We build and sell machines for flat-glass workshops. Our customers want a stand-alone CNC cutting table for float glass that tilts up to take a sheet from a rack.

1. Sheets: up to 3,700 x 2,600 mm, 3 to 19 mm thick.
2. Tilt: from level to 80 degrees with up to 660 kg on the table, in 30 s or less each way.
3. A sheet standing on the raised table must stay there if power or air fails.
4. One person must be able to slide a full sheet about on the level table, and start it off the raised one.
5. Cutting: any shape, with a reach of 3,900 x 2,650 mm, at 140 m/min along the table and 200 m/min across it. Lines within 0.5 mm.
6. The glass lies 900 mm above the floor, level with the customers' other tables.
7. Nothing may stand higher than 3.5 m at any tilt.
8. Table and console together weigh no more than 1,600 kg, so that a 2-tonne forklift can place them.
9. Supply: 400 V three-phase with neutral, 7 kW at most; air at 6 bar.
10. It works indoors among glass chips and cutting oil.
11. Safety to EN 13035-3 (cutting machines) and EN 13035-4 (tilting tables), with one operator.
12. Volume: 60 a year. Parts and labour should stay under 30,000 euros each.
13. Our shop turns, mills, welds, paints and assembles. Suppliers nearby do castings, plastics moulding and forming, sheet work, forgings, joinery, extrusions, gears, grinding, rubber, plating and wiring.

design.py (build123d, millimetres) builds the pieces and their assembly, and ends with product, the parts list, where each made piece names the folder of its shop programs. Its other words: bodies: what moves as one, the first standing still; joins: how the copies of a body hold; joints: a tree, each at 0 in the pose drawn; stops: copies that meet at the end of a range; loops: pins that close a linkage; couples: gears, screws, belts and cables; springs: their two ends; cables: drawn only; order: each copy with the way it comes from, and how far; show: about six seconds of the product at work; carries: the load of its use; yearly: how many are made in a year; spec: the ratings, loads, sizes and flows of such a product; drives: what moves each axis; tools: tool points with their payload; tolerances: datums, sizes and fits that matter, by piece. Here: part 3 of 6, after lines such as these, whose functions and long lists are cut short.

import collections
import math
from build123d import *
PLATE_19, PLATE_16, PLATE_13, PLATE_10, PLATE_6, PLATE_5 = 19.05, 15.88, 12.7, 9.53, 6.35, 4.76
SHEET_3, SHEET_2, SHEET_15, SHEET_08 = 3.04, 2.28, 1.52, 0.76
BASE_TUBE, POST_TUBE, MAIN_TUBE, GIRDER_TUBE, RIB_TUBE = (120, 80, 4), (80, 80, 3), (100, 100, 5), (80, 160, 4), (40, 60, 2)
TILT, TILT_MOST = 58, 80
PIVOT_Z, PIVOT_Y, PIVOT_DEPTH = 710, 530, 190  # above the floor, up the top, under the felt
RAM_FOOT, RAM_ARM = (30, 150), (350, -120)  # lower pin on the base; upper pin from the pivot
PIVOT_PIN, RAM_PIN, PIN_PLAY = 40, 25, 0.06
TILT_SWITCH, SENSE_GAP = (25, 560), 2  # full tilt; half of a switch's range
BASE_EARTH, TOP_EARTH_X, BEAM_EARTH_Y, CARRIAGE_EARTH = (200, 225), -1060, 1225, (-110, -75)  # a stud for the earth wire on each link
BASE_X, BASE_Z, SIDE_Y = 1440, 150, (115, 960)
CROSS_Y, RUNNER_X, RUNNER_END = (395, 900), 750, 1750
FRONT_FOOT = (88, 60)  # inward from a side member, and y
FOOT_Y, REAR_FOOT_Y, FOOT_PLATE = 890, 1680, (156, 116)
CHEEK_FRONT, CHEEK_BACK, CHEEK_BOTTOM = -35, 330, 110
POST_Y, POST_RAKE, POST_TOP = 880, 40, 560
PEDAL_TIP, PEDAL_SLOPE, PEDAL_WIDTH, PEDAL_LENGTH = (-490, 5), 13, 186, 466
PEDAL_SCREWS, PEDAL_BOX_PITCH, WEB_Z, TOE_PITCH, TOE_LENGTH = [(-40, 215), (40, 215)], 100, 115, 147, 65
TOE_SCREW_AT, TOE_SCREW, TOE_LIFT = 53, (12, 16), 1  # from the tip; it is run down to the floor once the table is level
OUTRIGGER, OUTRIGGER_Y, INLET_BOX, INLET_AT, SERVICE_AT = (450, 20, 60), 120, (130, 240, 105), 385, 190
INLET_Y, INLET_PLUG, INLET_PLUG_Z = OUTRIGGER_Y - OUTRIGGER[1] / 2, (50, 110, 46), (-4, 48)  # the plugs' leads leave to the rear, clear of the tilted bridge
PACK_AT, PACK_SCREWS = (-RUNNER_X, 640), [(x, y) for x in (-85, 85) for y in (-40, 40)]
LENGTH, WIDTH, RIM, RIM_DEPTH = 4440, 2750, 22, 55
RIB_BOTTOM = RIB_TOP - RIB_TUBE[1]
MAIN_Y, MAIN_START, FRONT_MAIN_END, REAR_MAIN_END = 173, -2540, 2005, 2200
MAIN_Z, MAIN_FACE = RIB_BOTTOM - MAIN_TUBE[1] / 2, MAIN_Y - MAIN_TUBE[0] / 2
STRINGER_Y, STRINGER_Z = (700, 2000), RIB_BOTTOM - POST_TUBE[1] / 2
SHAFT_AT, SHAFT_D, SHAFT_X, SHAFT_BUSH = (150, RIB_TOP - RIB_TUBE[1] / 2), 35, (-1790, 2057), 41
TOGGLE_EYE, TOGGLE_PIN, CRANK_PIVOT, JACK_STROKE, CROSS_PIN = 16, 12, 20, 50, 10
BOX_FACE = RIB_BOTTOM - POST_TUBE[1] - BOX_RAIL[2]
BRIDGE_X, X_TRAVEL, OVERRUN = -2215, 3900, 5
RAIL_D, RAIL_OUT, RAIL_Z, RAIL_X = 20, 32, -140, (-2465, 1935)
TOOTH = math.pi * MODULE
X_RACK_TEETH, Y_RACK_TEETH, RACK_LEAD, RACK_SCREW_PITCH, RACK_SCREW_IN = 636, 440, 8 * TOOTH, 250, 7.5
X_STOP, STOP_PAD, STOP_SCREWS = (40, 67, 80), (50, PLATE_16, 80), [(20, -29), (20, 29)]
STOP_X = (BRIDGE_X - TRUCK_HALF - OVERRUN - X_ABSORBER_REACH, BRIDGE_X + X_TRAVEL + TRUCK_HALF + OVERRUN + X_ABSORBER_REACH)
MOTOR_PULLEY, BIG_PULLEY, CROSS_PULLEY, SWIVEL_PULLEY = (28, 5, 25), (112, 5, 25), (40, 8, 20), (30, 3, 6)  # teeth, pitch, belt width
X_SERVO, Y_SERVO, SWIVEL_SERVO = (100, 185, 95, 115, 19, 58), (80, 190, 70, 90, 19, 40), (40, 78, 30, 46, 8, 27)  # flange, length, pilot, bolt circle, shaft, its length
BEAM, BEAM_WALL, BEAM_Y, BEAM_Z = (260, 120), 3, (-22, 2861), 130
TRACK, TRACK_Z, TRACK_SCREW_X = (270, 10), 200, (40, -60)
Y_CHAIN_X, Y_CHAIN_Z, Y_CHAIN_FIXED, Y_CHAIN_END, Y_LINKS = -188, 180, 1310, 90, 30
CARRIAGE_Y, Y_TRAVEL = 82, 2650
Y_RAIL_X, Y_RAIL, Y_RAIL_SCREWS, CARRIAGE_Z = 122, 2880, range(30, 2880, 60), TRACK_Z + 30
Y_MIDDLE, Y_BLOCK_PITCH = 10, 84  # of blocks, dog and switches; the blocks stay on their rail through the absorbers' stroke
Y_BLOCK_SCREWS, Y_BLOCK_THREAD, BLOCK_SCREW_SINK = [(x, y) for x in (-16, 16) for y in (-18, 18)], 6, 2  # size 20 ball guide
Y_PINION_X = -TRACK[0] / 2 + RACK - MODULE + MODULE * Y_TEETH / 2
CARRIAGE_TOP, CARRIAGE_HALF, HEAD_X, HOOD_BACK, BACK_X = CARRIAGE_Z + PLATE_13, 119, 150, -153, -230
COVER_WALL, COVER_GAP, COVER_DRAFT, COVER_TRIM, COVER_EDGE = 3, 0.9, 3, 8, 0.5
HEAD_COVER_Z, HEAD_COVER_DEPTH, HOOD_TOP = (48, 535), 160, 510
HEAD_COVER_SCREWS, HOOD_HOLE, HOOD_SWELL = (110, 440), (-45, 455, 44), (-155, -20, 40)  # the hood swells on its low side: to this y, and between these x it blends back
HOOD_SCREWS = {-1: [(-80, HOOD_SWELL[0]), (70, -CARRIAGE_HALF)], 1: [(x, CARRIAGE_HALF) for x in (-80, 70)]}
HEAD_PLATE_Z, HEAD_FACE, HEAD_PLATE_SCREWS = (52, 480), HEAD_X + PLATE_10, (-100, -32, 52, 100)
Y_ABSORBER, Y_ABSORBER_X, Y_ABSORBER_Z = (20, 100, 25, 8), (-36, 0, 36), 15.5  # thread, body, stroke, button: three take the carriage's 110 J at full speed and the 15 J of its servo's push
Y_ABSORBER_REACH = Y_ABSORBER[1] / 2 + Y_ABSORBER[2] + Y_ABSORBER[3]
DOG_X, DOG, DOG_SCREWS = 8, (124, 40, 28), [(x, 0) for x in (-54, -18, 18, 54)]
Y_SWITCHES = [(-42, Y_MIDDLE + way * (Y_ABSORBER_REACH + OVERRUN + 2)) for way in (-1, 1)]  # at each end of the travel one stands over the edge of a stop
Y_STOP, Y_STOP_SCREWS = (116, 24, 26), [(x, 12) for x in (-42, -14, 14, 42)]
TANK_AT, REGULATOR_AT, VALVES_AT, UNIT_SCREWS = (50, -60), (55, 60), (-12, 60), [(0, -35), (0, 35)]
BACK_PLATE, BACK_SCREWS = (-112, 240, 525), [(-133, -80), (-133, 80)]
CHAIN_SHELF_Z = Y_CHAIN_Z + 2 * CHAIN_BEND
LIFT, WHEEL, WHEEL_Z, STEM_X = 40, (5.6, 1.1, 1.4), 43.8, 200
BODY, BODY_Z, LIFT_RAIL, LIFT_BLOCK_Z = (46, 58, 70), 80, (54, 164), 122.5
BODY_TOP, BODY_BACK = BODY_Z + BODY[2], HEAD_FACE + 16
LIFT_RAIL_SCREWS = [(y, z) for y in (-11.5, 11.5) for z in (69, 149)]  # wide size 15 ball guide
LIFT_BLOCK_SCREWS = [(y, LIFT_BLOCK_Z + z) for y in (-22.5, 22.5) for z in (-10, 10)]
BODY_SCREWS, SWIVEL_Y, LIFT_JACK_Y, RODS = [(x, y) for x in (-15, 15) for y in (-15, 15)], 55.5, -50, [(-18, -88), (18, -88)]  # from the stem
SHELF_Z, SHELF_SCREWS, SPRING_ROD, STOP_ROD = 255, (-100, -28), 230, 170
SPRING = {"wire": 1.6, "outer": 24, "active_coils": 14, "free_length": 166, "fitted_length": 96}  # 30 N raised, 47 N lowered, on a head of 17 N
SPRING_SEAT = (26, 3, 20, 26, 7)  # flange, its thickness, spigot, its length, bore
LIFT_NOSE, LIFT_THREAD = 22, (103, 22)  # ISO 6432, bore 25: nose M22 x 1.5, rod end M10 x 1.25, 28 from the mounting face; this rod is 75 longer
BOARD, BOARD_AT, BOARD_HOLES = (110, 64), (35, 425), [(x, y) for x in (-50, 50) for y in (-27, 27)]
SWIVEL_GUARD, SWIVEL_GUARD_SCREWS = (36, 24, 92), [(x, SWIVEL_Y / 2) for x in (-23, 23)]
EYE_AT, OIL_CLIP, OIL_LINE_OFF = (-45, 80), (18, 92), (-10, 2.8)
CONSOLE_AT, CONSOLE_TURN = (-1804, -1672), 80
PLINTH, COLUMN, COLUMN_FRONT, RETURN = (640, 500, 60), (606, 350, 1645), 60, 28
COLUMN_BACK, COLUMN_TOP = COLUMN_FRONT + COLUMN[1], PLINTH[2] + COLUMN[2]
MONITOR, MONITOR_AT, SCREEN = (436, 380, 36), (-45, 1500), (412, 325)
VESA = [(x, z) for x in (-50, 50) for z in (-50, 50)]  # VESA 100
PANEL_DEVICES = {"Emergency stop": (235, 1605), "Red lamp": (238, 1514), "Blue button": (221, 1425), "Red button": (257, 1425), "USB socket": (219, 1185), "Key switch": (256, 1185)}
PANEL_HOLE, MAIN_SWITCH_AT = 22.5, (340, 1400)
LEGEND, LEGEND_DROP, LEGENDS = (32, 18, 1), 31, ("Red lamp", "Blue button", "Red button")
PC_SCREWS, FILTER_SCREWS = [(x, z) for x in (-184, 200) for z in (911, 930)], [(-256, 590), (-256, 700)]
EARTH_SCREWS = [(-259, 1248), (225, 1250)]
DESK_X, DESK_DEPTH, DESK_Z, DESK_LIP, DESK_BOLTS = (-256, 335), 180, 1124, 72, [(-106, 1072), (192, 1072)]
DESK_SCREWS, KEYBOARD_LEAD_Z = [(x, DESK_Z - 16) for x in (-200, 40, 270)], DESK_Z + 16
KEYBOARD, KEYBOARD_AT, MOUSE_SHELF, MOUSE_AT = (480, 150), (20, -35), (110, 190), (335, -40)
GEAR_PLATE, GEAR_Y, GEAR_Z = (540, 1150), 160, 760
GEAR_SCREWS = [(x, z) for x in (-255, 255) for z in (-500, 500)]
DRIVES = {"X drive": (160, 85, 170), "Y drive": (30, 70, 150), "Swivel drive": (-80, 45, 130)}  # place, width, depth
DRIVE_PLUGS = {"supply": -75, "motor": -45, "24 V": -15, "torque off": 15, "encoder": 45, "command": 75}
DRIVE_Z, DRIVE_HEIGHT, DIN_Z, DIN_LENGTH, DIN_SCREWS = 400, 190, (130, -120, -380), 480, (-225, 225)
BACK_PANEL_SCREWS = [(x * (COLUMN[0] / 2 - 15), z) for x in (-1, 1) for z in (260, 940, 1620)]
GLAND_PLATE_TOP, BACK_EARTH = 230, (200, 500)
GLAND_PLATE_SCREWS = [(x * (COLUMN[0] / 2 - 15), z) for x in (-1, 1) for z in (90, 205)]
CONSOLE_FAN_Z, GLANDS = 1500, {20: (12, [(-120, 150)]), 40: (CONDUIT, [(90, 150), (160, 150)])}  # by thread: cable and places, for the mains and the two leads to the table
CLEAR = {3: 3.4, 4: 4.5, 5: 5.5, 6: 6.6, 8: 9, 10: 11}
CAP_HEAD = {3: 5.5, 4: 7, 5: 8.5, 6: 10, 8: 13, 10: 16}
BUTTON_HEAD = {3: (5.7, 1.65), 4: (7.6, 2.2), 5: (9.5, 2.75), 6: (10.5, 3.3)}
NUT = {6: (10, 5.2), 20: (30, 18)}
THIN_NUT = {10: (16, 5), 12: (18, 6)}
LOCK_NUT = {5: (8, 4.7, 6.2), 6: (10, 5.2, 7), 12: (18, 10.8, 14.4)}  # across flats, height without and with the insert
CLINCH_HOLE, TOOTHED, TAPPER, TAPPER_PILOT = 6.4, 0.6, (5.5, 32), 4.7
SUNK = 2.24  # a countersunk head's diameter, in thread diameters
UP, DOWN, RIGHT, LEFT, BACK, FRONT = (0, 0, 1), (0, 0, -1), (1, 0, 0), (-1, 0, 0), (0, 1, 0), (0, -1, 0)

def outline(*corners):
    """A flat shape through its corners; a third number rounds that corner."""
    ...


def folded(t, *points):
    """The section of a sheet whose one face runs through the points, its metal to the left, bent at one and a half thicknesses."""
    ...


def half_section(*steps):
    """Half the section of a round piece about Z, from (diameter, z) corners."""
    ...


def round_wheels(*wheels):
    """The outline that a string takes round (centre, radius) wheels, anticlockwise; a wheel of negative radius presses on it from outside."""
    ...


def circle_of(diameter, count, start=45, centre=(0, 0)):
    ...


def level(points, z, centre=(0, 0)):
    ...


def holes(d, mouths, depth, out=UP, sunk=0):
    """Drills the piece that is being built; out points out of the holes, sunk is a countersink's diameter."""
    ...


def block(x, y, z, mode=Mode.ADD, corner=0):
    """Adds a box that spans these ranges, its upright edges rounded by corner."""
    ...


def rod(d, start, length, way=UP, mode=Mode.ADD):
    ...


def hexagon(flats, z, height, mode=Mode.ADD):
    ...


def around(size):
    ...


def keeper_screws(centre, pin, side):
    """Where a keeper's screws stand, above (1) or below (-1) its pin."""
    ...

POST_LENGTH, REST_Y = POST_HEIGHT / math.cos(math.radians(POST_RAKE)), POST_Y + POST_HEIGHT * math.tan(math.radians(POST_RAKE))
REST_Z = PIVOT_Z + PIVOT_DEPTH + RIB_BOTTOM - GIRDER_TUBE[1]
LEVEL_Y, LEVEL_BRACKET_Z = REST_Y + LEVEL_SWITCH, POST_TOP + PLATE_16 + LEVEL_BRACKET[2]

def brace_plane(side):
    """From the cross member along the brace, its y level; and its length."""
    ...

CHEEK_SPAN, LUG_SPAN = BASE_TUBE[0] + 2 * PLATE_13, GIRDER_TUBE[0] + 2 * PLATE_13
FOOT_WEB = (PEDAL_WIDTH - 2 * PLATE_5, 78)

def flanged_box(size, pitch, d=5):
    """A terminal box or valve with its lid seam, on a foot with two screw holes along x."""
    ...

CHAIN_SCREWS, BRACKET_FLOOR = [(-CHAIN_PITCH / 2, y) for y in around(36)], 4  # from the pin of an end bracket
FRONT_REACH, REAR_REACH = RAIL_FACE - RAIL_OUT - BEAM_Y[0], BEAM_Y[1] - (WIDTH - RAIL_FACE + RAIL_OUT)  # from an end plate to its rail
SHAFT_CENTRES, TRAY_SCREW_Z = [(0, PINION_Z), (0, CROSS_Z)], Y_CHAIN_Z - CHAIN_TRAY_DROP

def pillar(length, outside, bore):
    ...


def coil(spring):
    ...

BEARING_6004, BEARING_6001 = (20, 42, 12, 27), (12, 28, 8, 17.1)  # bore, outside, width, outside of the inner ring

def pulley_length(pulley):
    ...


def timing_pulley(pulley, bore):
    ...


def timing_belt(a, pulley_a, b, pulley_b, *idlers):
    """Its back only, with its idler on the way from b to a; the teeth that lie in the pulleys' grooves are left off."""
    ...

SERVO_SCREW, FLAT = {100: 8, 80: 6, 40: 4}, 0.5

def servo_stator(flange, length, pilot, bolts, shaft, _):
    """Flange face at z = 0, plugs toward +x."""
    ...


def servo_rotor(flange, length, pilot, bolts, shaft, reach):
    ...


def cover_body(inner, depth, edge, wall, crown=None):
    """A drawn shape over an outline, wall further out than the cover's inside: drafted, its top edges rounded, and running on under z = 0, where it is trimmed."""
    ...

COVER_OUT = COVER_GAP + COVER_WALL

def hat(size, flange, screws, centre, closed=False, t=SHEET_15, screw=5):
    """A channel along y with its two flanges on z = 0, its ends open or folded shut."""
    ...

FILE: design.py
# ================================================================ carriage and head

Y_BLOCKS = [Y_MIDDLE + y for y in around(Y_BLOCK_PITCH)]
CARRIAGE_BLOCK_SCREWS = [(Y_RAIL_X + x, at + y) for at in Y_BLOCKS for x, y in Y_BLOCK_SCREWS]
CARRIAGE_MIDDLE, Y_SWITCH_Z = CARRIAGE_Z + PLATE_13 / 2, TRACK_Z + Y_STOP[2] + SENSE_GAP


def hood_outline(front):
    (swell, full, blend), nose = HOOD_SWELL, [32] * (front > HEAD_X)
    return outline((HOOD_BACK, swell, 32), (full, swell, 50), (blend, -CARRIAGE_HALF, 50), (front, -CARRIAGE_HALF, *nose), (front, CARRIAGE_HALF, *nose), (HOOD_BACK, CARRIAGE_HALF, 32))

def make_carriage_plate():
    with BuildPart() as piece:
        extrude(hood_outline(HEAD_X), PLATE_13)
        holes(Y_SERVO[2], [(Y_PINION_X, 0, PLATE_13)], PLATE_13)  # pilot of the servo's 80 flange
        holes(6, level(circle_of(Y_SERVO[3], 4, centre=(Y_PINION_X, 0)), PLATE_13), PLATE_13)
        holes(CLEAR[5], level(CARRIAGE_BLOCK_SCREWS, PLATE_13), PLATE_13)
        holes(9.5, level(CARRIAGE_BLOCK_SCREWS, PLATE_13), BLOCK_SCREW_SINK)
        holes(CLEAR[8], level(DOG_SCREWS, PLATE_13, (DOG_X, Y_MIDDLE)), PLATE_13)
        holes(12, level(Y_SWITCHES, PLATE_13), PLATE_13)  # M12 x 1
        holes(5, level([*BACK_SCREWS, CARRIAGE_EARTH] + [(x + dx, y + dy) for x, y in (REGULATOR_AT, VALVES_AT) for dx, dy in UNIT_SCREWS], PLATE_13), PLATE_13)
        holes(8, [(*TANK_AT, PLATE_13)], PLATE_13)
        holes(6, [(HEAD_X, y, PLATE_13 / 2) for y in HEAD_PLATE_SCREWS], 20, RIGHT)
        for side in (-1, 1):
            holes(5, level(HOOD_SCREWS[side], PLATE_13 / 2), 14, (0, side, 0))
    return piece.part


def make_stop_dog():
    """It hangs under the carriage plate, at z = 0, and holds the three absorbers."""
    width, depth, height = DOG
    with BuildPart() as piece:
        block(around(width), around(depth), (-height, 0))
        holes(Y_ABSORBER[0], [(x, depth / 2, TRACK_Z + Y_ABSORBER_Z - CARRIAGE_Z) for x in Y_ABSORBER_X], depth, BACK)  # M20 x 1.5
        holes(8, level(DOG_SCREWS, 0), height)
    return piece.part


def make_y_absorber():
    """About its middle, with a plunger at each end; body and plungers as one piece."""
    d, body, stroke, button = Y_ABSORBER
    half = [(d, body / 2 - 1), (d - 2, body / 2), (6, body / 2), (6, body / 2 + stroke), (16, body / 2 + stroke), (16, Y_ABSORBER_REACH), (0, Y_ABSORBER_REACH)]
    with BuildPart() as piece:
        revolve(half_section(*half, *((across, -z) for across, z in half[::-1])), Axis.Z)
    return piece.part


def make_y_motor():
    return servo_stator(*Y_SERVO)


def make_y_motor_rotor():
    return servo_rotor(*Y_SERVO)


EYE_SCREWS = [(EYE_AT[0], EYE_AT[1] + z) for z in around(25)]
BOARD_POSTS = [(BOARD_AT[0] + y, BOARD_AT[1] + z) for y, z in BOARD_HOLES]


def make_head_plate():
    """Drawn in the carriage's y and z."""
    with BuildPart() as piece:
        block(around(2 * CARRIAGE_HALF), HEAD_PLATE_Z, (0, PLATE_10), corner=6)
        block((5, 100), (270, 375), (0, PLATE_10), corner=15, mode=Mode.SUBTRACT)  # for cables and hoses
        block((-100, -40), (290, 455), (0, PLATE_10), corner=15, mode=Mode.SUBTRACT)
        block((45, 100), (75, 210), (0, PLATE_10), corner=15, mode=Mode.SUBTRACT)
        holes(CLEAR[6], [(y, CARRIAGE_MIDDLE, PLATE_10) for y in HEAD_PLATE_SCREWS] + [(y, SHELF_Z + PLATE_13 / 2, PLATE_10) for y in SHELF_SCREWS], PLATE_10)
        holes(4, level(LIFT_RAIL_SCREWS, PLATE_10), PLATE_10)
        holes(3, level(EYE_SCREWS + BOARD_POSTS, PLATE_10), PLATE_10)
        for side in (-1, 1):
            holes(4, [(side * CARRIAGE_HALF, z, PLATE_10 / 2) for z in HEAD_COVER_SCREWS], 12, (side, 0, 0))
    return piece.part


def make_jack_shelf():
    """Drawn from the stem's axis."""
    back = HEAD_FACE - STEM_X
    with BuildPart() as piece:
        extrude(outline((back, -110), (32, -110, 8), (32, -18, 8), (back, -18)), PLATE_13)
        holes(22, [(0, LIFT_JACK_Y, PLATE_13)], PLATE_13)  # M22 x 1.5, the nose of an ISO 6432 cylinder
        holes(SPRING_SEAT[4], level(RODS, PLATE_13), PLATE_13)
        holes(6, [(back, y, PLATE_13 / 2) for y in SHELF_SCREWS], 16, LEFT)
    return piece.part


def make_lift_rail():
    """Wide size 15 profile rail; drawn like the head plate."""
    with BuildPart() as piece:
        extrude(Plane.XZ.offset(-LIFT_RAIL[1]) * outline((-21, 0), (21, 0), (21, 4), (19.5, 5.5), (21, 7), (21, 9.5), (-21, 9.5), (-21, 7), (-19.5, 5.5), (-21, 4)), LIFT_RAIL[1] - LIFT_RAIL[0])
        holes(CLEAR[4], level(LIFT_RAIL_SCREWS, 9.5), 9.5)
        holes(8, level(LIFT_RAIL_SCREWS, 9.5), 4.5)
    return piece.part


def make_lift_block():
    half = [(21.03, 0), (21.03, 4.01), (19.54, 5.5), (21.03, 6.99), (21.03, 9.53)]
    with BuildPart() as piece:
        block(around(60), (LIFT_BLOCK_Z - 27.5, LIFT_BLOCK_Z + 27.5), (3.4, 16))
        extrude(Plane.XZ * outline(*half, *((-x, z) for x, z in half[::-1])), -300, mode=Mode.SUBTRACT)
        holes(4, level(LIFT_BLOCK_SCREWS, 16), 6)
    return piece.part


BODY_FLOOR, BODY_FRONT = 6, BODY_BACK + BODY[0]


def make_head_body():
    """Drawn from the stem's axis and its own underside."""
    with BuildPart() as piece:
        block((BODY_BACK - STEM_X, BODY_FRONT - STEM_X), around(BODY[1]), (0, BODY[2]))
        holes(BEARING_6001[1], [(0, 0, BODY[2])], BODY[2] - BODY_FLOOR)
        holes(23, [(0, 0, BODY[2])], BODY[2])
        holes(4, level(BODY_SCREWS, BODY[2]), 13)
        holes(CLEAR[4], [(BODY_FRONT - STEM_X, y, z - BODY_Z) for y, z in LIFT_BLOCK_SCREWS], BODY[0], RIGHT)
        holes(3, [(BODY_FRONT - STEM_X, OIL_CLIP[0], OIL_CLIP[1] - BODY_Z)], 10, RIGHT)
    return piece.part


def make_oil_clip():
    """A P-clip that aims the oil line at the wheel; its screw hole at the origin."""
    x, z = OIL_LINE_OFF
    with BuildPart() as piece:
        block((x, 4), around(8), (0, 0.8))
        rod(2 * z, (x, -4, z), 8, BACK)
        holes(4, [(x, 4, z)], 8, BACK)
        holes(CLEAR[3], [(0, 0, 0.8)], 0.8)
    return piece.part


SPACER_LENGTH = BODY[2] - BODY_FLOOR - 2 * BEARING_6001[2]


def make_bearing_spacer():
    return pillar(SPACER_LENGTH, BEARING_6001[1] - 0.1, 23)


INNER_SPACER = (16, 12.2)


def make_inner_spacer():
    return pillar(SPACER_LENGTH, *INNER_SPACER)


SWIVEL_MOTOR_SCREWS = circle_of(SWIVEL_SERVO[3], 2, centre=(0, SWIVEL_Y))


def make_swivel_bracket():
    """Drawn from the stem's axis."""
    with BuildPart() as piece:
        block((-27, 27), (-98, SWIVEL_Y + 26), (0, PLATE_6), corner=8)
        holes(23, [(0, 0, PLATE_6)], PLATE_6)
        holes(SWIVEL_SERVO[2] + 1, [(0, SWIVEL_Y, PLATE_6)], PLATE_6)  # the motor slides in its screw holes to tighten the belt
        holes(CLEAR[4], level(BODY_SCREWS, PLATE_6), PLATE_6, sunk=SUNK * 4)
        holes(4, level(SWIVEL_MOTOR_SCREWS, PLATE_6), PLATE_6)
        holes(CLEAR[10], [(0, LIFT_JACK_Y, PLATE_6)], PLATE_6)
        holes(6, level(RODS, PLATE_6), PLATE_6)
        holes(3, level(SWIVEL_GUARD_SCREWS, PLATE_6), PLATE_6)
    return piece.part


def make_swivel_guard():
    return hat(SWIVEL_GUARD, 27, SWIVEL_GUARD_SCREWS, SWIVEL_Y / 2, closed=True, t=SHEET_08, screw=3)


BRACKET_TOP, STEM_NOSE, HOLDER = BODY_TOP + PLATE_6, 58, (8, 18)
SWIVEL_BELT_Z = BRACKET_TOP + 1
STEM_TOP = SWIVEL_BELT_Z + pulley_length(SWIVEL_PULLEY)
STEM_SEATS = (BODY_TOP - BEARING_6001[2] - 1, BODY_Z + BODY_FLOOR + BEARING_6001[2] + 1)  # it is relieved between its bearings
STEM_RELIEF = [(12.01, STEM_SEATS[0]), (11.8, STEM_SEATS[0] - 1), (11.8, STEM_SEATS[1] + 1), (12.01, STEM_SEATS[1])]
STEM = [(11, STEM_TOP), (11.98, STEM_TOP - 0.5), (11.98, BODY_TOP + 2), (12.01, BODY_TOP + 1), (12.01, BODY_Z + BODY_FLOOR), (16.8, BODY_Z + BODY_FLOOR), (16.8, STEM_NOSE)]
STEM_FLAT, HOLDER_PIN, HOLDER_PIN_Z, HOLDER_SCREW_Z, HOLDER_FLAT = 9, (3, 16), STEM_NOSE + 14, STEM_NOSE + 7, 0.6  # pin and slot clock the holder, screw and flat keep it


def make_stem():
    """Drawn in the top's z."""
    nose = STEM[-1][0]
    with BuildPart() as piece:
        revolve(half_section((0, STEM_TOP), *STEM[:4], *STEM_RELIEF, *STEM[4:], (0, STEM_NOSE)), Axis.Z)
        block((-nose, FLAT - BEARING_6001[0] / 2), around(nose), (STEM_TOP - STEM_FLAT, STEM_TOP), mode=Mode.SUBTRACT)  # for the pulley's screw
        holes(HOLDER[0], [(0, 0, STEM_NOSE)], HOLDER[1], DOWN)
        holes(4, [(-nose / 2, 0, HOLDER_SCREW_Z)], nose / 2, LEFT)
        holes(HOLDER_PIN[0] - 0.02, [(0, nose / 2, HOLDER_PIN_Z)], nose, BACK)
    return piece.part


def make_wheel_holder():
    with BuildPart() as piece:
        revolve(half_section((0, WHEEL_Z - 1.6), (5, WHEEL_Z - 1.6), (11, 52), (11, STEM_NOSE), (HOLDER[0], STEM_NOSE), (HOLDER[0], STEM_NOSE + HOLDER[1] - 2), (0, STEM_NOSE + HOLDER[1] - 2)), Axis.Z)
        block(around(HOLDER_PIN[0] + 0.02), around(20), (HOLDER_PIN_Z - 2, STEM_NOSE + HOLDER[1]), mode=Mode.SUBTRACT)
        block((-10, HOLDER_FLAT - HOLDER[0] / 2), around(20), (HOLDER_SCREW_Z - 3, HOLDER_SCREW_Z + 3), mode=Mode.SUBTRACT)
        block(around(20), around(WHEEL[1] + 0.06), (40, WHEEL_Z + 3.5), mode=Mode.SUBTRACT)
        rod(WHEEL[2] - 0.04, (0, -2, WHEEL_Z), 4, BACK)  # axle
    return piece.part


def make_cutting_wheel():
    d, half, bore = WHEEL[0], WHEEL[1] / 2, WHEEL[2]
    flank = d - 2 * half / math.tan(math.radians(145 / 2))
    with BuildPart() as piece:
        revolve(half_section((bore, -half), (flank, -half), (d, 0), (flank, half), (bore, half)), Axis.Z)
    return piece.part


def make_stem_pulley():
    return timing_pulley(SWIVEL_PULLEY, BEARING_6001[0])


def make_swivel_pulley():
    return timing_pulley(SWIVEL_PULLEY, SWIVEL_SERVO[4])


def make_swivel_belt():
    return timing_belt((0, 0), SWIVEL_PULLEY, (0, SWIVEL_Y), SWIVEL_PULLEY)


def make_swivel_motor():
    return servo_stator(*SWIVEL_SERVO)


def make_swivel_motor_rotor():
    return servo_rotor(*SWIVEL_SERVO)


SHELF_TOP, LIFT_STROKE = SHELF_Z + PLATE_13, LIFT + 2
SPRING_ENDS = [SHELF_TOP + SPRING_SEAT[1] + z for z in (0, SPRING["fitted_length"])]


def make_lift_barrel():
    """Its nose thread rises from z = 0."""
    with BuildPart() as piece:
        revolve(half_section((0, LIFT_NOSE), (22, LIFT_NOSE), (22, 0), (28, 0), (28, -70 - LIFT_STROKE), (0, -70 - LIFT_STROKE)), Axis.Z)
        for z in (-10, -55 - LIFT_STROKE):
            rod(11, (10, 0, z), 18, RIGHT)  # air ports
        rod(25, (0, 0, -40 - LIFT_STROKE), 15 + LIFT_STROKE, mode=Mode.SUBTRACT)
        holes(10.06, [(0, 0, LIFT_NOSE)], LIFT_NOSE + 30)
    return piece.part


def make_lift_rod():
    """Drawn home."""
    low, end = -40 - LIFT_STROKE, sum(LIFT_THREAD)
    with BuildPart() as piece:
        revolve(half_section((0, low), (24.94, low), (24.94, low + 15), (10, low + 15), (10, end), (0, end)), Axis.Z)
    return piece.part


def make_lift_spring():
    return coil(SPRING)


def spring_seat_outside():
    flange, thickness, spigot, length, _ = SPRING_SEAT
    return [(spigot - 3, length), (spigot, length - 3), (spigot, 0), (flange, 0), (flange, -thickness)]


def spring_seat(bore):
    """The spring stands on z = 0; two seats guide it clear of the rod's thread."""
    outside = spring_seat_outside()
    with BuildPart() as piece:
        revolve(half_section((bore, outside[0][1]), *outside, (bore, outside[-1][1])), Axis.Z)
    return piece.part


def make_spring_seat():
    return spring_seat(SPRING_SEAT[4])


def make_upper_spring_seat():
    """Screwed down the rod to set the spring, and locked by the nut above it."""
    return spring_seat(6)


def make_oil_tank():
    with BuildPart() as piece:
        revolve(half_section((0, -11), (8, -11), (8, 0), (76, 0), (80, 4), (80, 115), (40, 135), (40, 155), (0, 155)), Axis.Z)
        rod(10, (30, 0, 20), 22, RIGHT)
    return piece.part


def make_pressure_regulator():
    return flanged_box((50, 50, 95), UNIT_SCREWS[1][1] * 2)


def make_head_valves():
    return flanged_box((52, 36, 70), UNIT_SCREWS[1][1] * 2)


def make_edge_sensor():
    with BuildPart() as piece:
        block(around(20), around(32), (0, 11), corner=1.5)
        rod(8, (0, -16, 5.5), 2, FRONT)  # lens
        holes(CLEAR[3], [(0, y, 11) for y in around(25)], 11)
    return piece.part


def make_head_board():
    with BuildPart() as piece:
        block(around(BOARD[0]), around(BOARD[1]), (0, 1.6))
        holes(3.2, level(BOARD_HOLES, 1.6), 1.6)
    return piece.part


def hexagon_post(d, flats, length, stud):
    with BuildPart() as piece:
        hexagon(flats, 0, length)
        rod(d, (0, 0, -stud), stud)
        holes(d, [(0, 0, length)], stud + 2)
    return piece.part


def make_board_post():
    return hexagon_post(3, 5.5, 10, 6)


SHELF_BOLTS = [(Y_CHAIN_END + y, CHAIN_SHELF_Z - 26) for y in (-45, 5)]


def make_back_plate():
    """Drawn in the carriage's frame; its foot lies under the carriage plate."""
    (near, far, top), low = BACK_PLATE, CARRIAGE_Z - PLATE_5
    with BuildPart() as piece:
        extrude(Plane.XZ * folded(PLATE_5, (BACK_X, top), (BACK_X, low), (-121, low)), far, both=True)
        extrude(Plane.YZ * outline((near, 200), (-near, 200), (-near, 285, 20), (far, 375, 10), (far, top, 6), (near, top, 6)), 300, both=True, mode=Mode.INTERSECT)
        holes(CLEAR[5], level(BACK_SCREWS, low), PLATE_5, DOWN, SUNK * 5)
        holes(CLEAR[5], [(BACK_X, y, z) for y, z in SHELF_BOLTS], PLATE_5, LEFT)
    return piece.part


def make_chain_shelf():
    back = BACK_X + PLATE_5
    with BuildPart() as piece:
        extrude(Plane.XZ.offset(-Y_CHAIN_END - 20) * folded(SHEET_3, (Y_CHAIN_X + 32, CHAIN_SHELF_Z), (back, CHAIN_SHELF_Z), (back, CHAIN_SHELF_Z - 40)), 80)
        holes(CLEAR[5], [(back, y, z) for y, z in SHELF_BOLTS], SHEET_3, LEFT)
        holes(CLEAR[5], [(Y_CHAIN_X + x, Y_CHAIN_END + y, CHAIN_SHELF_Z) for y, x in CHAIN_SCREWS], SHEET_3)
    return piece.part


def hood_body(wall):
    """Drawn on past the head plate, where the hood is trimmed open."""
    return cover_body(hood_outline(HEAD_X + 70), HOOD_TOP - CARRIAGE_Z, 22, wall)


def make_hood():
    y, z, d = HOOD_HOLE
    with BuildPart() as piece:
        add(hood_body(COVER_WALL))
        add(hood_body(0), mode=Mode.SUBTRACT)
        split(bisect_by=Plane.XY.offset(COVER_EDGE))
        split(bisect_by=Plane.YZ.offset(HEAD_X - COVER_EDGE), keep=Keep.BOTTOM)
        slot = round_wheels(((y, -d), d / 2), ((y, z - CARRIAGE_Z), d / 2))  # open below, so that the hood lifts off the cables
        extrude(Plane.YZ.offset(HOOD_BACK) * slot, 20, both=True, mode=Mode.SUBTRACT)
        for side in (-1, 1):
            holes(CLEAR[5], [(x, y + side * COVER_OUT, PLATE_13 / 2) for x, y in HOOD_SCREWS[side]], 2 * COVER_WALL, (0, side, 0))
    return piece.part


def head_cover_body(wall):
    """Drawn like the head plate, and on past its lower edge, where the cover is trimmed open."""
    return cover_body(outline(*((y, z, 42) for y, z in ((-CARRIAGE_HALF, -20), (CARRIAGE_HALF, -20), (CARRIAGE_HALF, HEAD_COVER_Z[1]), (-CARRIAGE_HALF, HEAD_COVER_Z[1])))), HEAD_COVER_DEPTH, 34, wall)


def make_head_cover():
    with BuildPart() as piece:
        add(head_cover_body(COVER_WALL))
        add(head_cover_body(0), mode=Mode.SUBTRACT)
        split(bisect_by=Plane.XY)
        split(bisect_by=Plane.ZX.offset(HEAD_COVER_Z[0]), keep=Keep.TOP)
        for side in (-1, 1):
            holes(CLEAR[4], [(side * (CARRIAGE_HALF + COVER_OUT), z, PLATE_10 / 2) for z in HEAD_COVER_SCREWS], 2 * COVER_WALL, (side, 0, 0))
    return piece.part


# ================================================================ console

def make_plinth():
    """A sheet with its four edges folded up, relieved at the corners."""
    (width, length, height), t = PLINTH, SHEET_2
    with BuildPart() as piece:
        for plane, across, along in ((Plane.XZ, width, length), (Plane.YZ, length, width)):
            extrude(plane * folded(t, (-across / 2, height), (-across / 2, 0), (across / 2, 0), (across / 2, height)), along / 2 - 3 * t, both=True)
    return piece.part


def make_console_shell():
    """Drawn in the console's frame."""
    half, t = COLUMN[0] / 2, SHEET_15
    front = lambda points: [(x, COLUMN_FRONT, z) for x, z in points]
    with BuildPart() as piece:
        section = folded(t, (RETURN - half, COLUMN_BACK), (-half, COLUMN_BACK), (-half, COLUMN_FRONT), (half, COLUMN_FRONT), (half, COLUMN_BACK), (half - RETURN, COLUMN_BACK))
        extrude(Pos(0, 0, PLINTH[2]) * section, COLUMN[2] - t)
        holes(PANEL_HOLE, front([*PANEL_DEVICES.values(), (KEYBOARD_AT[0], KEYBOARD_LEAD_Z)]), t, FRONT)
        holes(PANEL_HOLE, [(half, *MAIN_SWITCH_AT)], t, RIGHT)
        holes(CLEAR[4], front((MONITOR_AT[0] + x, MONITOR_AT[1] + z) for x, z in VESA), t, FRONT)
        holes(36, front([(MONITOR_AT[0], MONITOR_AT[1] - 120)]), t, FRONT)  # for the screen's plugs
        holes(CLEAR[5], front(PC_SCREWS + FILTER_SCREWS + EARTH_SCREWS + DESK_SCREWS), t, FRONT)
        holes(CLEAR[6], front(DESK_BOLTS), t, FRONT)
        holes(CLINCH_HOLE, [(x, COLUMN_BACK, z) for x, z in BACK_PANEL_SCREWS + GLAND_PLATE_SCREWS], t, BACK)
    return piece.part


def make_console_roof():
    with BuildPart() as piece:
        block(around(COLUMN[0]), around(COLUMN[1]), (0, SHEET_15), corner=2.5 * SHEET_15)
    return piece.part


CONSOLE_FAN_SCREWS = [(x, CONSOLE_FAN_Z + z) for x in around(105) for z in around(105)]


def make_console_back():
    """Drawn in the console's x and z."""
    with BuildPart() as piece:
        with BuildSketch():
            with Locations((0, (GLAND_PLATE_TOP + COLUMN_TOP) / 2 - 1)):
                RectangleRounded(COLUMN[0] - 6, COLUMN_TOP - GLAND_PLATE_TOP - 6, 4)
            with Locations((0, CONSOLE_FAN_Z)), GridLocations(1, 12, 1, 8):
                SlotOverall(90, 6, mode=Mode.SUBTRACT)
            with Locations((0, 300)), GridLocations(130, 14, 2, 6):
                SlotOverall(110, 6, mode=Mode.SUBTRACT)
        extrude(amount=SHEET_15)
        holes(CLEAR[5], level([*BACK_PANEL_SCREWS, BACK_EARTH], SHEET_15), SHEET_15)
        holes(CLEAR[4], level(CONSOLE_FAN_SCREWS, SHEET_15), SHEET_15)
    return piece.part


def make_gland_plate():
    """It stays, with its cables, when the back comes off."""
    with BuildPart() as piece:
        block(around(COLUMN[0] - 6), (PLINTH[2] + 4, GLAND_PLATE_TOP), (0, SHEET_15), corner=4)
        holes(CLEAR[5], level(GLAND_PLATE_SCREWS, SHEET_15), SHEET_15)
        for thread, (_, places) in GLANDS.items():
            holes(thread + 0.5, level(places, SHEET_15), SHEET_15)
    return piece.part


def make_desk():
    """Drawn in the console's frame."""
    front, low = COLUMN_FRONT - DESK_DEPTH, DESK_Z - DESK_LIP
    with BuildPart() as piece:
        extrude(Plane.YZ.offset(DESK_X[0]) * folded(SHEET_2, (COLUMN_FRONT, low), (COLUMN_FRONT, DESK_Z), (front, DESK_Z), (front, low)), DESK_X[1] - DESK_X[0])
        extrude(Plane.XZ * outline((DESK_X[0], low, 18), (DESK_X[1], low, 18), (DESK_X[1], DESK_Z + 1), (DESK_X[0], DESK_Z + 1)), 200, both=True, mode=Mode.INTERSECT)
        holes(CLEAR[6], [(x, front, z) for x, z in DESK_BOLTS], DESK_DEPTH, FRONT)
        holes(CLINCH_HOLE, [(x, COLUMN_FRONT, z) for x, z in DESK_SCREWS], SHEET_2, BACK)
    return piece.part


DESK_PILLAR = (16, DESK_DEPTH - 2 * SHEET_2, 18)


def make_desk_pillar():
    d, length, depth = DESK_PILLAR
    with BuildPart() as piece:
        rod(d, (0, 0, 0), length)
        holes(6, [(0, 0, length)], depth)
        holes(6, [(0, 0, 0)], depth, DOWN)
    return piece.part


def make_mouse_shelf():
    with BuildPart() as piece:
        block(around(MOUSE_SHELF[0]), around(MOUSE_SHELF[1]), (0, SHEET_2), corner=8)
    return piece.part


BRACKET_REACH = COLUMN[0] / 2 - SHEET_15 - GEAR_SCREWS[-1][0]


def make_plate_bracket():
    """Its screw hole at the origin, its foot on the console's side wall."""
    with BuildPart() as piece:
        extrude(Plane.XZ * folded(SHEET_2, (BRACKET_REACH, -35), (BRACKET_REACH, 0), (-14, 0)), 30, both=True)
        holes(CLINCH_HOLE, [(0, 0, 0)], SHEET_2)
    return piece.part


def drive_screws(name):
    return [(DRIVES[name][0], DRIVE_Z + y) for y in around(DRIVE_HEIGHT + 20)]


GEAR_NUTS = [p for name in DRIVES for p in drive_screws(name)] + [(x, y) for x in DIN_SCREWS for y in DIN_Z]


def make_gear_plate():
    with BuildPart() as piece:
        block(around(GEAR_PLATE[0]), around(GEAR_PLATE[1]), (0, SHEET_2), corner=6)
        block((-240, -150), (330, 520), (0, SHEET_2), corner=20, mode=Mode.SUBTRACT)  # for the leads of the front's devices
        holes(CLEAR[5], level(GEAR_SCREWS, SHEET_2), SHEET_2)
        holes(CLINCH_HOLE, level(GEAR_NUTS, SHEET_2), SHEET_2)
    return piece.part


def make_drive(name):
    _, width, depth = DRIVES[name]
    with BuildPart() as piece:
        block(around(width), around(DRIVE_HEIGHT + 40), (0, 4), corner=3)
        block(around(width), around(DRIVE_HEIGHT), (0, depth), corner=2)
        for x in range(8, width // 3, 6):
            block((width / 2 - x, width / 2 - x + 3), around(DRIVE_HEIGHT), (8, depth), mode=Mode.SUBTRACT)  # heat sink
        for y in DRIVE_PLUGS.values():
            block((4 - width / 2, 20 - width / 2), (y - 12, y + 12), (depth, depth + 14))
        holes(CLEAR[5], [(0, y, 4) for y in around(DRIVE_HEIGHT + 20)], 4)
    return piece.part


def make_din_rail():
    """Top-hat rail 35 x 7.5 of EN 60715."""
    half = [(13.5, 0), (13.5, 6.5), (17.5, 6.5), (17.5, 7.5), (12.5, 7.5), (12.5, 1)]
    with BuildPart() as piece:
        extrude(Plane.YZ * outline(*half, *((-y, z) for y, z in half[::-1])), DIN_LENGTH / 2, both=True)
        holes(CLEAR[5], [(x, 0, 1) for x in DIN_SCREWS], 1)
    return piece.part


DIN_DEVICES = {"Motion controller": (0, [-110], (180, 100, 85)), "Safety relay": (0, [35], (90, 100, 115)), "Power supply": (0, [140], (90, 125, 115)),  # rail, places, size
               "Breaker": (1, [-170], (72, 85, 75)), "Contactor": (1, [-80, -25, 30], (45, 80, 90)), "Motor protector": (1, [110], (45, 95, 85)), "Pack protector": (1, [165], (45, 95, 85)),
               "Terminal row": (2, [0], (360, 60, 48))}


def make_din_device(name):
    width, height, depth = DIN_DEVICES[name][2]
    with BuildPart() as piece:
        block(around(width), around(height), (3, 0.7 * depth))
        block(around(width), around(0.5 * height), (3, depth))
        block(around(width), around(35), (6.5, 7.5), mode=Mode.SUBTRACT)  # its clip round the rail
        block(around(width), around(31), (0, 7.5), mode=Mode.SUBTRACT)
        holes(5.5, [(x, y, 0.7 * depth) for x in range(9 - width // 2, width // 2 - 4, 14) for y in around(0.76 * height)], 8)  # terminals
    return piece.part


def wall_unit(width, height, depth, screws):
    """A case whose tapped feet lie on the console's front wall at z = 0."""
    with BuildPart() as piece:
        block(around(width), around(height), (0, depth), corner=4)
        holes(5, level(screws, 0), 12, DOWN)
    return piece.part


def middle_of(points):
    return tuple(sum(p[k] for p in points) / len(points) for k in (0, 1))


def about_middle(points):
    return [(x - middle_of(points)[0], y - middle_of(points)[1]) for x, y in points]


def make_computer():
    return wall_unit(410, 200, 80, about_middle(PC_SCREWS))


def make_mains_filter():
    return wall_unit(56, 150, 70, about_middle(FILTER_SCREWS))


def make_earth_block():
    return wall_unit(40, 14, 16, [(0, 0)])


def make_monitor():
    """Its back on z = 0."""
    with BuildPart() as piece:
        block(around(MONITOR[0]), around(MONITOR[1]), (0, MONITOR[2]), corner=6)
        block(around(SCREEN[0]), (14 - SCREEN[1] / 2, 14 + SCREEN[1] / 2), (MONITOR[2] - 5, MONITOR[2]), mode=Mode.SUBTRACT)
        for x in range(130, 190, 16):
            block((x, x + 10), (-176, -170), (MONITOR[2], MONITOR[2] + 1))
        holes(4, level(VESA, 0), 12, DOWN)
    return piece.part


def make_screen():
    with BuildPart() as piece:
        block(around(SCREEN[0]), (14 - SCREEN[1] / 2, 14 + SCREEN[1] / 2), (MONITOR[2] - 5, MONITOR[2] - 2))
    return piece.part


def make_keyboard():
    with BuildPart() as piece:
        extrude(Plane.YZ * outline((-KEYBOARD[1] / 2, 0), (KEYBOARD[1] / 2, 0), (KEYBOARD[1] / 2, 24, 3), (-KEYBOARD[1] / 2, 12, 3)), KEYBOARD[0] / 2, both=True)
        for x, columns in ((-78, 15), (115, 3), (192, 4)):
            with Locations(Location((x, 0, 19), (4.5, 0, 0))), GridLocations(20, 21, columns, 6):
                Box(16, 16, 10)
    return piece.part


def make_mouse():
    with BuildPart() as piece:
        with BuildSketch():
            SlotOverall(112, 64, rotation=90)
        extrude(amount=38)
        fillet(piece.edges().group_by(Axis.Z)[-1], 27)
        rod(18, (-3, 18, 32), 6, RIGHT)
    return piece.part


def panel_device(*front):
    """A device for a 22.5 mm hole; its collar bears at z = 0 and its thread M22 x 1.5 points inward."""
    with BuildPart() as piece:
        revolve(half_section((0, -48), (19, -48), (19, -14), (22, -14), (22, 0), *front, (0, front[-1][1])), Axis.Z)
    return piece.part


def make_emergency_stop():
    return panel_device((30, 0), (30, 12), (22, 12), (22, 20), (42, 22), (42, 31), (30, 37))


def make_stop_disc():
    return pillar(1.5, 86, PANEL_HOLE)


def make_legend_plate():
    with BuildPart() as piece:
        block(around(LEGEND[0]), around(LEGEND[1]), (0, LEGEND[2]), corner=1.5)
    return piece.part


def make_lamp():
    return panel_device((30, 0), (30, 5), (26, 10), (14, 13))


def make_push_button():
    return panel_device((29, 0), (29, 9), (23, 9), (23, 12))


def make_usb_socket():
    with BuildPart() as piece:
        add(panel_device((28, 0), (28, 2)))
        block(around(29), around(29), (0, 4), corner=3)
        block(around(13), around(6), (-6, 4), mode=Mode.SUBTRACT)
    return piece.part


def make_key_switch():
    with BuildPart() as piece:
        add(panel_device((29, 0), (29, 8), (20, 11)))
        block(around(2), around(10), (0, 11), mode=Mode.SUBTRACT)
    return piece.part


def make_main_switch():
    with BuildPart() as piece:
        add(panel_device((54, 0), (54, 14)))
        block(around(64), around(64), (0, 6), corner=6)
        block(around(12), around(56), (6, 30), corner=4)
    return piece.part


def make_ring_nut(thread):
    return hexagon_nut(thread, thread + 6, 5)


def make_cable_gland(thread):
    bore = GLANDS[thread][0]
    with BuildPart() as piece:
        revolve(half_section((bore, -11), (thread, -11), (thread, 0), (thread + 4, 0), (thread + 4, 26), (bore + 5, 34), (bore, 34)), Axis.Z)
        hexagon(thread + 6, 0, 6)
        holes(bore, [(0, 0, 6)], 6)
    return piece.part


def make_console_fan():
    with BuildPart() as piece:
        block(around(120), around(120), (0, 25), corner=6)
        holes(114, [(0, 0, 25)], 25)
        rod(44, (0, 0, 2), 21)
        with Locations((0, 0, 12.5)), PolarLocations(38, 7), Locations(Rot(35, 0, 0)):
            Box(40, 28, 1.5)
        holes(4, [(x, y - CONSOLE_FAN_Z, 25) for x, y in CONSOLE_FAN_SCREWS], 25)
    return piece.part


# ================================================================ standard parts

def make_cap_screw(d, length):
    with BuildPart() as piece:
        revolve(half_section((0, -length), (d - 1.2, -length), (d, 0.6 - length), (d, 0), (CAP_HEAD[d], 0), (CAP_HEAD[d], 0.9 * d), (CAP_HEAD[d] - d / 6, d), (0, d)), Axis.Z)
        hexagon(round(0.8 * d), 0.45 * d, d, Mode.SUBTRACT)
    return piece.part


def make_button_screw(d, length):
    head, height = BUTTON_HEAD[d]
    with BuildPart() as piece:
        revolve(half_section((0, -length), (d - 1.2, -length), (d, 0.6 - length), (d, 0), (head, 0), (head, 0.15 * height), (0.9 * head, 0.4 * height), (0.75 * d, height), (0, height)), Axis.Z)
        hexagon(0.6 * d, 0.3 * height, height, Mode.SUBTRACT)
    return piece.part


def make_sunk_screw(d, length):
    with BuildPart() as piece:
        revolve(half_section((0, -length), (d - 1.2, -length), (d, 0.6 - length), (d, (1 - SUNK) * d / 2), (SUNK * d, 0), (0, 0)), Axis.Z)
        hexagon(0.62 * d, -0.42 * d, d, Mode.SUBTRACT)
    return piece.part

def make_set_screw(d, length):
    with BuildPart() as piece:
        revolve(half_section((0, -length), (d - 1.2, -length), (d, 0.6 - length), (d, 0), (0, 0)), Axis.Z)
        hexagon(d / 2, -0.39 * length, d, Mode.SUBTRACT)
    return piece.part


SHOULDER_SCREWS = {"Link screw": 30, "Jack screw": 20}


def make_shoulder_screw(length):
    """ISO 7379; its shoulder seats on z = 0."""
    with BuildPart() as piece:
        revolve(half_section((0, -16), (10, -16), (10, 0), (TOGGLE_PIN - 0.03, 0), (TOGGLE_PIN - 0.03, length), (18, length), (18, length + 9), (0, length + 9)), Axis.Z)
        hexagon(6, length + 4, 5, Mode.SUBTRACT)
    return piece.part


def hexagon_nut(d, flats, height):
    with BuildPart() as piece:
        hexagon(flats, 0, height)
        holes(d, [(0, 0, height)], height)
    return piece.part


def make_nut(d):
    return hexagon_nut(d, *NUT[d])


def make_lock_nut(d):
    flats, body, height = LOCK_NUT[d]
    with BuildPart() as piece:
        hexagon(flats, 0, body)
        rod(0.87 * flats, (0, 0, 0), height)
        holes(d, [(0, 0, height)], height)
    return piece.part


def make_thin_nut(d):
    return hexagon_nut(d, *THIN_NUT[d])


def make_dowel(d, length):
    """ISO 2338."""
    lead = d / 10
    with BuildPart() as piece:
        revolve(half_section((0, 0), (d - 2 * lead, 0), (d, lead), (d, length - lead), (d - 2 * lead, length), (0, length)), Axis.Z)
    return piece.part


def make_tapping_screw():
    """ISO 7050, countersunk."""
    d, length = TAPPER
    with BuildPart() as piece:
        revolve(half_section((0, -length), (1.5, -length), (d, 5 - length), (d, (d - SUNK * 5) / 2), (SUNK * 5, 0), (0, 0)), Axis.Z)
        hexagon(3.5, -2.2, d, Mode.SUBTRACT)
    return piece.part


def make_grommet(hole, wall, bore):
    """Its groove lies in the wall, under z = 0."""
    lip = hole + 3
    with BuildPart() as piece:
        revolve(half_section((bore, 1.5), (lip, 1.5), (lip, 0), (hole, 0), (hole, -wall), (lip, -wall), (hole, -wall - 2), (bore, -wall - 2)), Axis.Z)
    return piece.part


def make_clinch_nut():
    with BuildPart() as piece:
        revolve(half_section((5, -0.9), (CLINCH_HOLE, -0.9), (CLINCH_HOLE, 0), (8.7, 0), (8.7, 2), (5, 2)), Axis.Z)
    return piece.part


def make_spring_pin():
    """ISO 8752, as it sits in its hole."""
    d, length = CROSS_PIN + 0.04, 50
    with BuildPart() as piece:
        revolve(half_section((6, 0), (d - 1, 0), (d, 2), (d, length - 2), (d - 1, length), (6, length)), Axis.Z)
        block((0, d), around(0.6), (0, length), mode=Mode.SUBTRACT)
    return piece.part


def make_threaded_rod(length):
    with BuildPart() as piece:
        rod(6, (0, 0, 0), length, DOWN)
    return piece.part


def make_wide_washer(d):
    """ISO 7093."""
    return pillar(d / 4, 3 * d, d + 0.4)


def make_toothed_washer(d):
    return pillar(TOOTHED, d + 5, d + 0.3)


def make_inner_ring(bearing):
    return pillar(bearing[2], bearing[3], bearing[0])


def make_outer_ring(bearing):
    return pillar(bearing[2], bearing[1], bearing[3] + 0.1)


# ================================================================ putting it together

PLACES, BODIES, JOINS, SCREWS = collections.defaultdict(list), collections.defaultdict(list), [], {}
SCREW_STANDARD = {"Cap": "ISO4762", "Button": "ISO7380", "Sunk": "ISO10642", "Set": "ISO4026"}
HERE = Location()


def at(origin, z=UP, x=None):
    return Plane(origin, x_dir=x, z_dir=z).location


def join(kind, these, those):
    JOINS.extend([a, b, kind] for a in these for b in those)


class Bench:
    """Places copies in one frame and on one body, and writes down the steps that bring them there."""

    def __init__(self, frame, body, steps=None):
        self.frame, self.body, self.steps = frame, body, [] if steps is None else steps

    def on(self, place=HERE, body=None):
        return Bench(self.frame * place, body or self.body, self.steps)

    def aside(self):
        return Bench(self.frame, self.body)

    def point(self, p):
        return [round(c, 4) + 0 for c in (self.frame * Pos(*p)).position]

    def way(self, v):
        return [round(c, 7) + 0 for c in (self.frame * Pos(*v)).position - self.frame.position]

    def copy(self, piece, place, body=None):
        PLACES[piece].append(self.frame * place)
        BODIES[body or self.body].append(name := f"{piece}-{len(PLACES[piece])}")
        return name

    def step(self, names, way, travel, **words):
        self.steps.append({"put": list(names), **(words or ({"from": self.way(way), "travel": travel} if self.steps else {}))})
        return names

    def put(self, piece, *places, way=UP, travel=300, path=(), **joins):
        names = self.step([self.copy(piece, place) for place in places or [HERE]], way, travel, **({"path": [self.way(move) for move in path]} if path else {}))
        for kind, others in joins.items():
            join(kind, names, others)
        return names

    def unit(self, *parts, way=UP, travel=300):
        """The (piece, place, body) parts of one bought unit, in one step."""
        return self.step([self.copy(*part) for part in parts], way, travel)

    def lay(self, piece, place, how):
        return self.step([self.copy(piece, place)], None, None, in_place=how)

    def screws(self, kind, d, length, mouths, out=UP):
        SCREWS[name := f"{kind} screw M{d}x{length}"] = f"{SCREW_STANDARD[kind]} M{d}x{length}"
        return self.put(name, *(at(mouth, out) for mouth in mouths), way=out, travel=length + 4)

    def locked_screws(self, kind, d, length, faces, out=UP):
        """Screws on toothed washers, which bite through the paint."""
        self.put(f"Toothed washer M{d}", *(at(face, out) for face in faces), way=out, travel=10)
        return self.screws(kind, d, length, [tuple(Vector(face) + Vector(out) * TOOTHED) for face in faces], out)

    def lock_nuts(self, d, faces, out=UP):
        return self.put(f"Lock nut M{d}", *(at(face, out) for face in faces), way=out, travel=2 * d + 4)

    def switch(self, place, grip, way, travel=100):
        """A proximity switch with its face at the place, and its lock nut so far behind the face."""
        self.put("Proximity switch", place, way=way, travel=travel)
        self.put("Switch nut", place * Pos(0, 0, grip), way=way, travel=70)

    def fit(self, name, group, way=UP, travel=300):
        self.steps.append({"group": name, "steps": group.steps})
        self.step([f"@{name}"], way, travel)


SIDES = {"left": -1, "right": 1}
FLOOR = Bench(HERE, "base")
TOP = Bench(Pos(0, 0, PIVOT_Z) * Rot(TILT, 0, 0) * Pos(0, -PIVOT_Y, PIVOT_DEPTH), "top")
BRIDGE = TOP.on(Pos(BRIDGE_X, 0, 0), "bridge").aside()
CARRIAGE = BRIDGE.on(Pos(0, CARRIAGE_Y, 0), "carriage")
CONSOLE = FLOOR.on(Pos(*CONSOLE_AT, 0) * Rot(0, 0, CONSOLE_TURN))
ENDS = {"front": (at((0, BEAM_Y[0], 0), FRONT, RIGHT), FRONT_REACH), "rear": (at((0, BEAM_Y[1], 0), BACK, LEFT), REAR_REACH)}
RAM_HEAD = (PIVOT_Y + RAM_ARM[0], RAM_ARM[1] - PIVOT_DEPTH)
RAM_WAY = Vector(0, *TOP.point((0, *RAM_HEAD))[1:]) - Vector(0, *RAM_FOOT)
TUBE_TOP, TUBE_BOTTOM = BASE_Z + BASE_TUBE[1] / 2, BASE_Z - BASE_TUBE[1] / 2
OUTRIGGER_X = -BASE_X - CHEEK_SPAN / 2
PEDAL_BOX_AT = (CHEEK_FRONT - PLATE_19, WEB_Z + FOOT_WEB[1] / 2)
PEDAL_FEET = {name: Pos(side * BASE_X, *PEDAL_TIP) * Rot(PEDAL_SLOPE, 0, 0) for name, side in SIDES.items()}


EARTHS = {"base": at((CHEEK_SPAN / 2 - BASE_X, *BASE_EARTH), RIGHT, BACK), "top": at((TOP_EARTH_X, STRINGER_Y[0], BOX_FACE), DOWN, FRONT),
          "bridge": at((-BEAM[0] / 2, BEAM_EARTH_Y, TRAY_SCREW_Z), LEFT, DOWN), "carriage": Pos(*CARRIAGE_EARTH, CARRIAGE_TOP)}


def fit_earth(bench, link):
    stud = bench.on(EARTHS[link])
    stud.put("Earth lug", travel=20)
    stud.locked_screws("Cap", 5, 10, [(0, 0, 1)])


def weld_base(b):
    half = BASE_TUBE[0] / 2
    crosses = [b.put("Cross member", Pos(half - BASE_X, y, BASE_Z))[0] for y in CROSS_Y]
    runners, seats = [], []
    for name, side in SIDES.items():
        x, inner = side * BASE_X, side * RUNNER_X
        member = b.put("Side member", at((x, SIDE_Y[0], BASE_Z), UP, BACK), weld=crosses)
        spine = b.put("Spine", at((inner, CROSS_Y[0] + half, BASE_Z), UP, BACK), weld=crosses)
        runner = b.put("Runner", at((inner, SIDE_Y[1], BASE_Z), UP, BACK), weld=crosses[1:])
        runners += runner
        for tube, end, way in ((member, (x, SIDE_Y[0]), FRONT), (member, (x, SIDE_Y[1]), BACK), (runner, (inner, RUNNER_END), BACK)):
            b.put("Tube cap", at((*end, BASE_Z), way, RIGHT), way=way, weld=tube)
        cheeks = b.put("Cheek", *(at((x + off, 0, 0), RIGHT, BACK) for off in (-half - PLATE_13, half)), weld=member)
        b.put(f"{name.title()} brace", brace_plane(side)[0].location, weld=[crosses[0], cheeks[side < 0]])
        b.put("Front foot plate", at((x, FRONT_FOOT[1], TUBE_BOTTOM - PLATE_16), UP, (-side, 0, 0)), way=DOWN, travel=60, weld=cheeks)
        seats.append((x - side * FRONT_FOOT[0], FRONT_FOOT[1]))
        for above, seat in ((member, (x, FOOT_Y)), (runner, (inner, REAR_FOOT_Y))):
            b.put("Foot plate", Pos(*seat, TUBE_BOTTOM - PLATE_16), way=DOWN, travel=60, weld=above)
            seats.append(seat)
        rake = math.radians(POST_RAKE)
        post = b.put("Rest post", at((x, POST_Y, TUBE_TOP), RIGHT, (0, math.sin(rake), math.cos(rake))), weld=member)
        post_plate = b.put("Foot plate", Pos(x, REST_Y, POST_TOP), weld=post)
        if side > 0:
            b.put("Level bracket", at((x, LEVEL_Y, LEVEL_BRACKET_Z), UP, FRONT), weld=post_plate)
        web = b.put("Foot web", at((x, CHEEK_FRONT, WEB_Z), FRONT, RIGHT), way=FRONT, weld=cheeks)
        foot = b.put("Pedal foot", PEDAL_FEET[name], way=FRONT, weld=web)
        b.put("Toe", *(at((x + off - PLATE_19 / 2, PEDAL_TIP[0], 0), RIGHT, BACK) for off in around(TOE_PITCH)), way=DOWN, weld=foot)
        if side < 0:
            b.put("Outrigger", at((OUTRIGGER_X, OUTRIGGER_Y, BASE_Z), UP, LEFT), way=LEFT, weld=cheeks[:1])
            b.put("Pack shelf", Pos(*PACK_AT, TUBE_TOP), weld=spine)
    b.put("Rear tie", Pos(half - RUNNER_X, REAR_FOOT_Y, BASE_Z), weld=runners)
    return seats


def fit_pin(bench, piece, x, span, centre, d, keeper_side):
    side, screws = math.copysign(1, x), keeper_screws(centre, d, keeper_side)
    bench.put(piece, at((x - side * (span / 2 + 2), *centre), (side, 0, 0)), way=(-side, 0, 0), travel=170)
    bench.put("Keeper", at((x + side * span / 2, *middle_of(screws)), (side, 0, 0), BACK), way=(0, 0, keeper_side), travel=200 if piece == "Lower ram pin" else 20)
    bench.screws("Cap", 6, 16, [(x + side * (span / 2 + PLATE_5), *p) for p in screws], (side, 0, 0))


def fit_base(b, seats):
    b.put("Nut M20", *(Pos(*seat, TUBE_BOTTOM - PLATE_16 - NUT[20][1]) for seat in seats), way=DOWN, travel=40)
    b.put("Levelling foot", *(Pos(*seat, 0) for seat in seats), way=DOWN, travel=80)
    b.screws("Set", *TOE_SCREW, [(x + off, PEDAL_TIP[0] + TOE_SCREW_AT, TOE_SCREW[1]) for x in around(2 * BASE_X) for off in around(TOE_PITCH)])
    b.put("Nut M20", *(Pos(x, REST_Y, POST_TOP + PLATE_16) for x in around(2 * BASE_X)))
    b.put("Rest pad", *(Pos(x, REST_Y, REST_Z) for x in around(2 * BASE_X)))
    b.put("Power pack", Pos(*PACK_AT, TUBE_TOP + PLATE_10))
    b.screws("Cap", 10, 16, level(PACK_SCREWS, TUBE_TOP + PLATE_10 + 6, PACK_AT))
    b.put("Inlet box", Pos(OUTRIGGER_X - INLET_AT, INLET_Y, BASE_Z), way=FRONT)
    b.locked_screws("Cap", 6, 35, [(OUTRIGGER_X - INLET_AT + x, INLET_Y + OUTRIGGER[1], BASE_Z) for x in around(80)], BACK)
    b.put("Air service unit", Pos(OUTRIGGER_X - SERVICE_AT, OUTRIGGER_Y, BASE_Z + OUTRIGGER[2] / 2))
    b.screws("Cap", 5, 12, [(OUTRIGGER_X - SERVICE_AT + x, OUTRIGGER_Y, BASE_Z + OUTRIGGER[2] / 2 + 4) for x in around(130)])
    fit_earth(b, "base")
    for place in PEDAL_FEET.values():
        foot = b.on(place * Pos(0, 0, PLATE_5))
        foot.unit(("Pedal hood", HERE), ("Pedal treadle", HERE))
        foot.screws("Cap", 5, 8, level(PEDAL_SCREWS, 3))
    for x in around(2 * BASE_X):
        b.put("Pedal box", at((x, *PEDAL_BOX_AT), FRONT, RIGHT))
        b.screws("Cap", 5, 12, [(x + off, PEDAL_BOX_AT[0] - 4, PEDAL_BOX_AT[1]) for off in around(PEDAL_BOX_PITCH)], FRONT)
        ram, name = at((x, *RAM_FOOT), RAM_WAY, RIGHT), "left" if x < 0 else "right"
        b.unit(("Ram barrel", ram, f"{name} barrel"), ("Ram rod", ram * Pos(0, 0, RAM_WAY.length), f"{name} rod"), way=tuple(RAM_WAY.normalized()), travel=800)
        fit_pin(b, "Lower ram pin", x, CHEEK_SPAN, RAM_FOOT, RAM_PIN, 1)


def along_x(x, y=SHAFT_AT[0], z=SHAFT_AT[1]):
    """For a piece drawn in y and z."""
    return at((x, y, z), RIGHT, BACK)


REAR_MAIN_Y, RACK_LENGTH = WIDTH - MAIN_Y, X_RACK_TEETH * TOOTH
FLANGE_Z, FAN_BACK = RIB_BOTTOM - BASE_TUBE[1] - PLATE_13, (WIDTH + BASE_TUBE[0]) / 2


def x_stop_place(end, side):
    """On the face of its pad. end: 0 left, 1 right; side: -1 front, 1 rear."""
    way = 2 * end - 1
    return at((STOP_X[end], WIDTH / 2 + side * (WIDTH / 2 - MAIN_FACE + STOP_PAD[1]), RAIL_Z), (0, 0, way * side), (way, 0, 0))
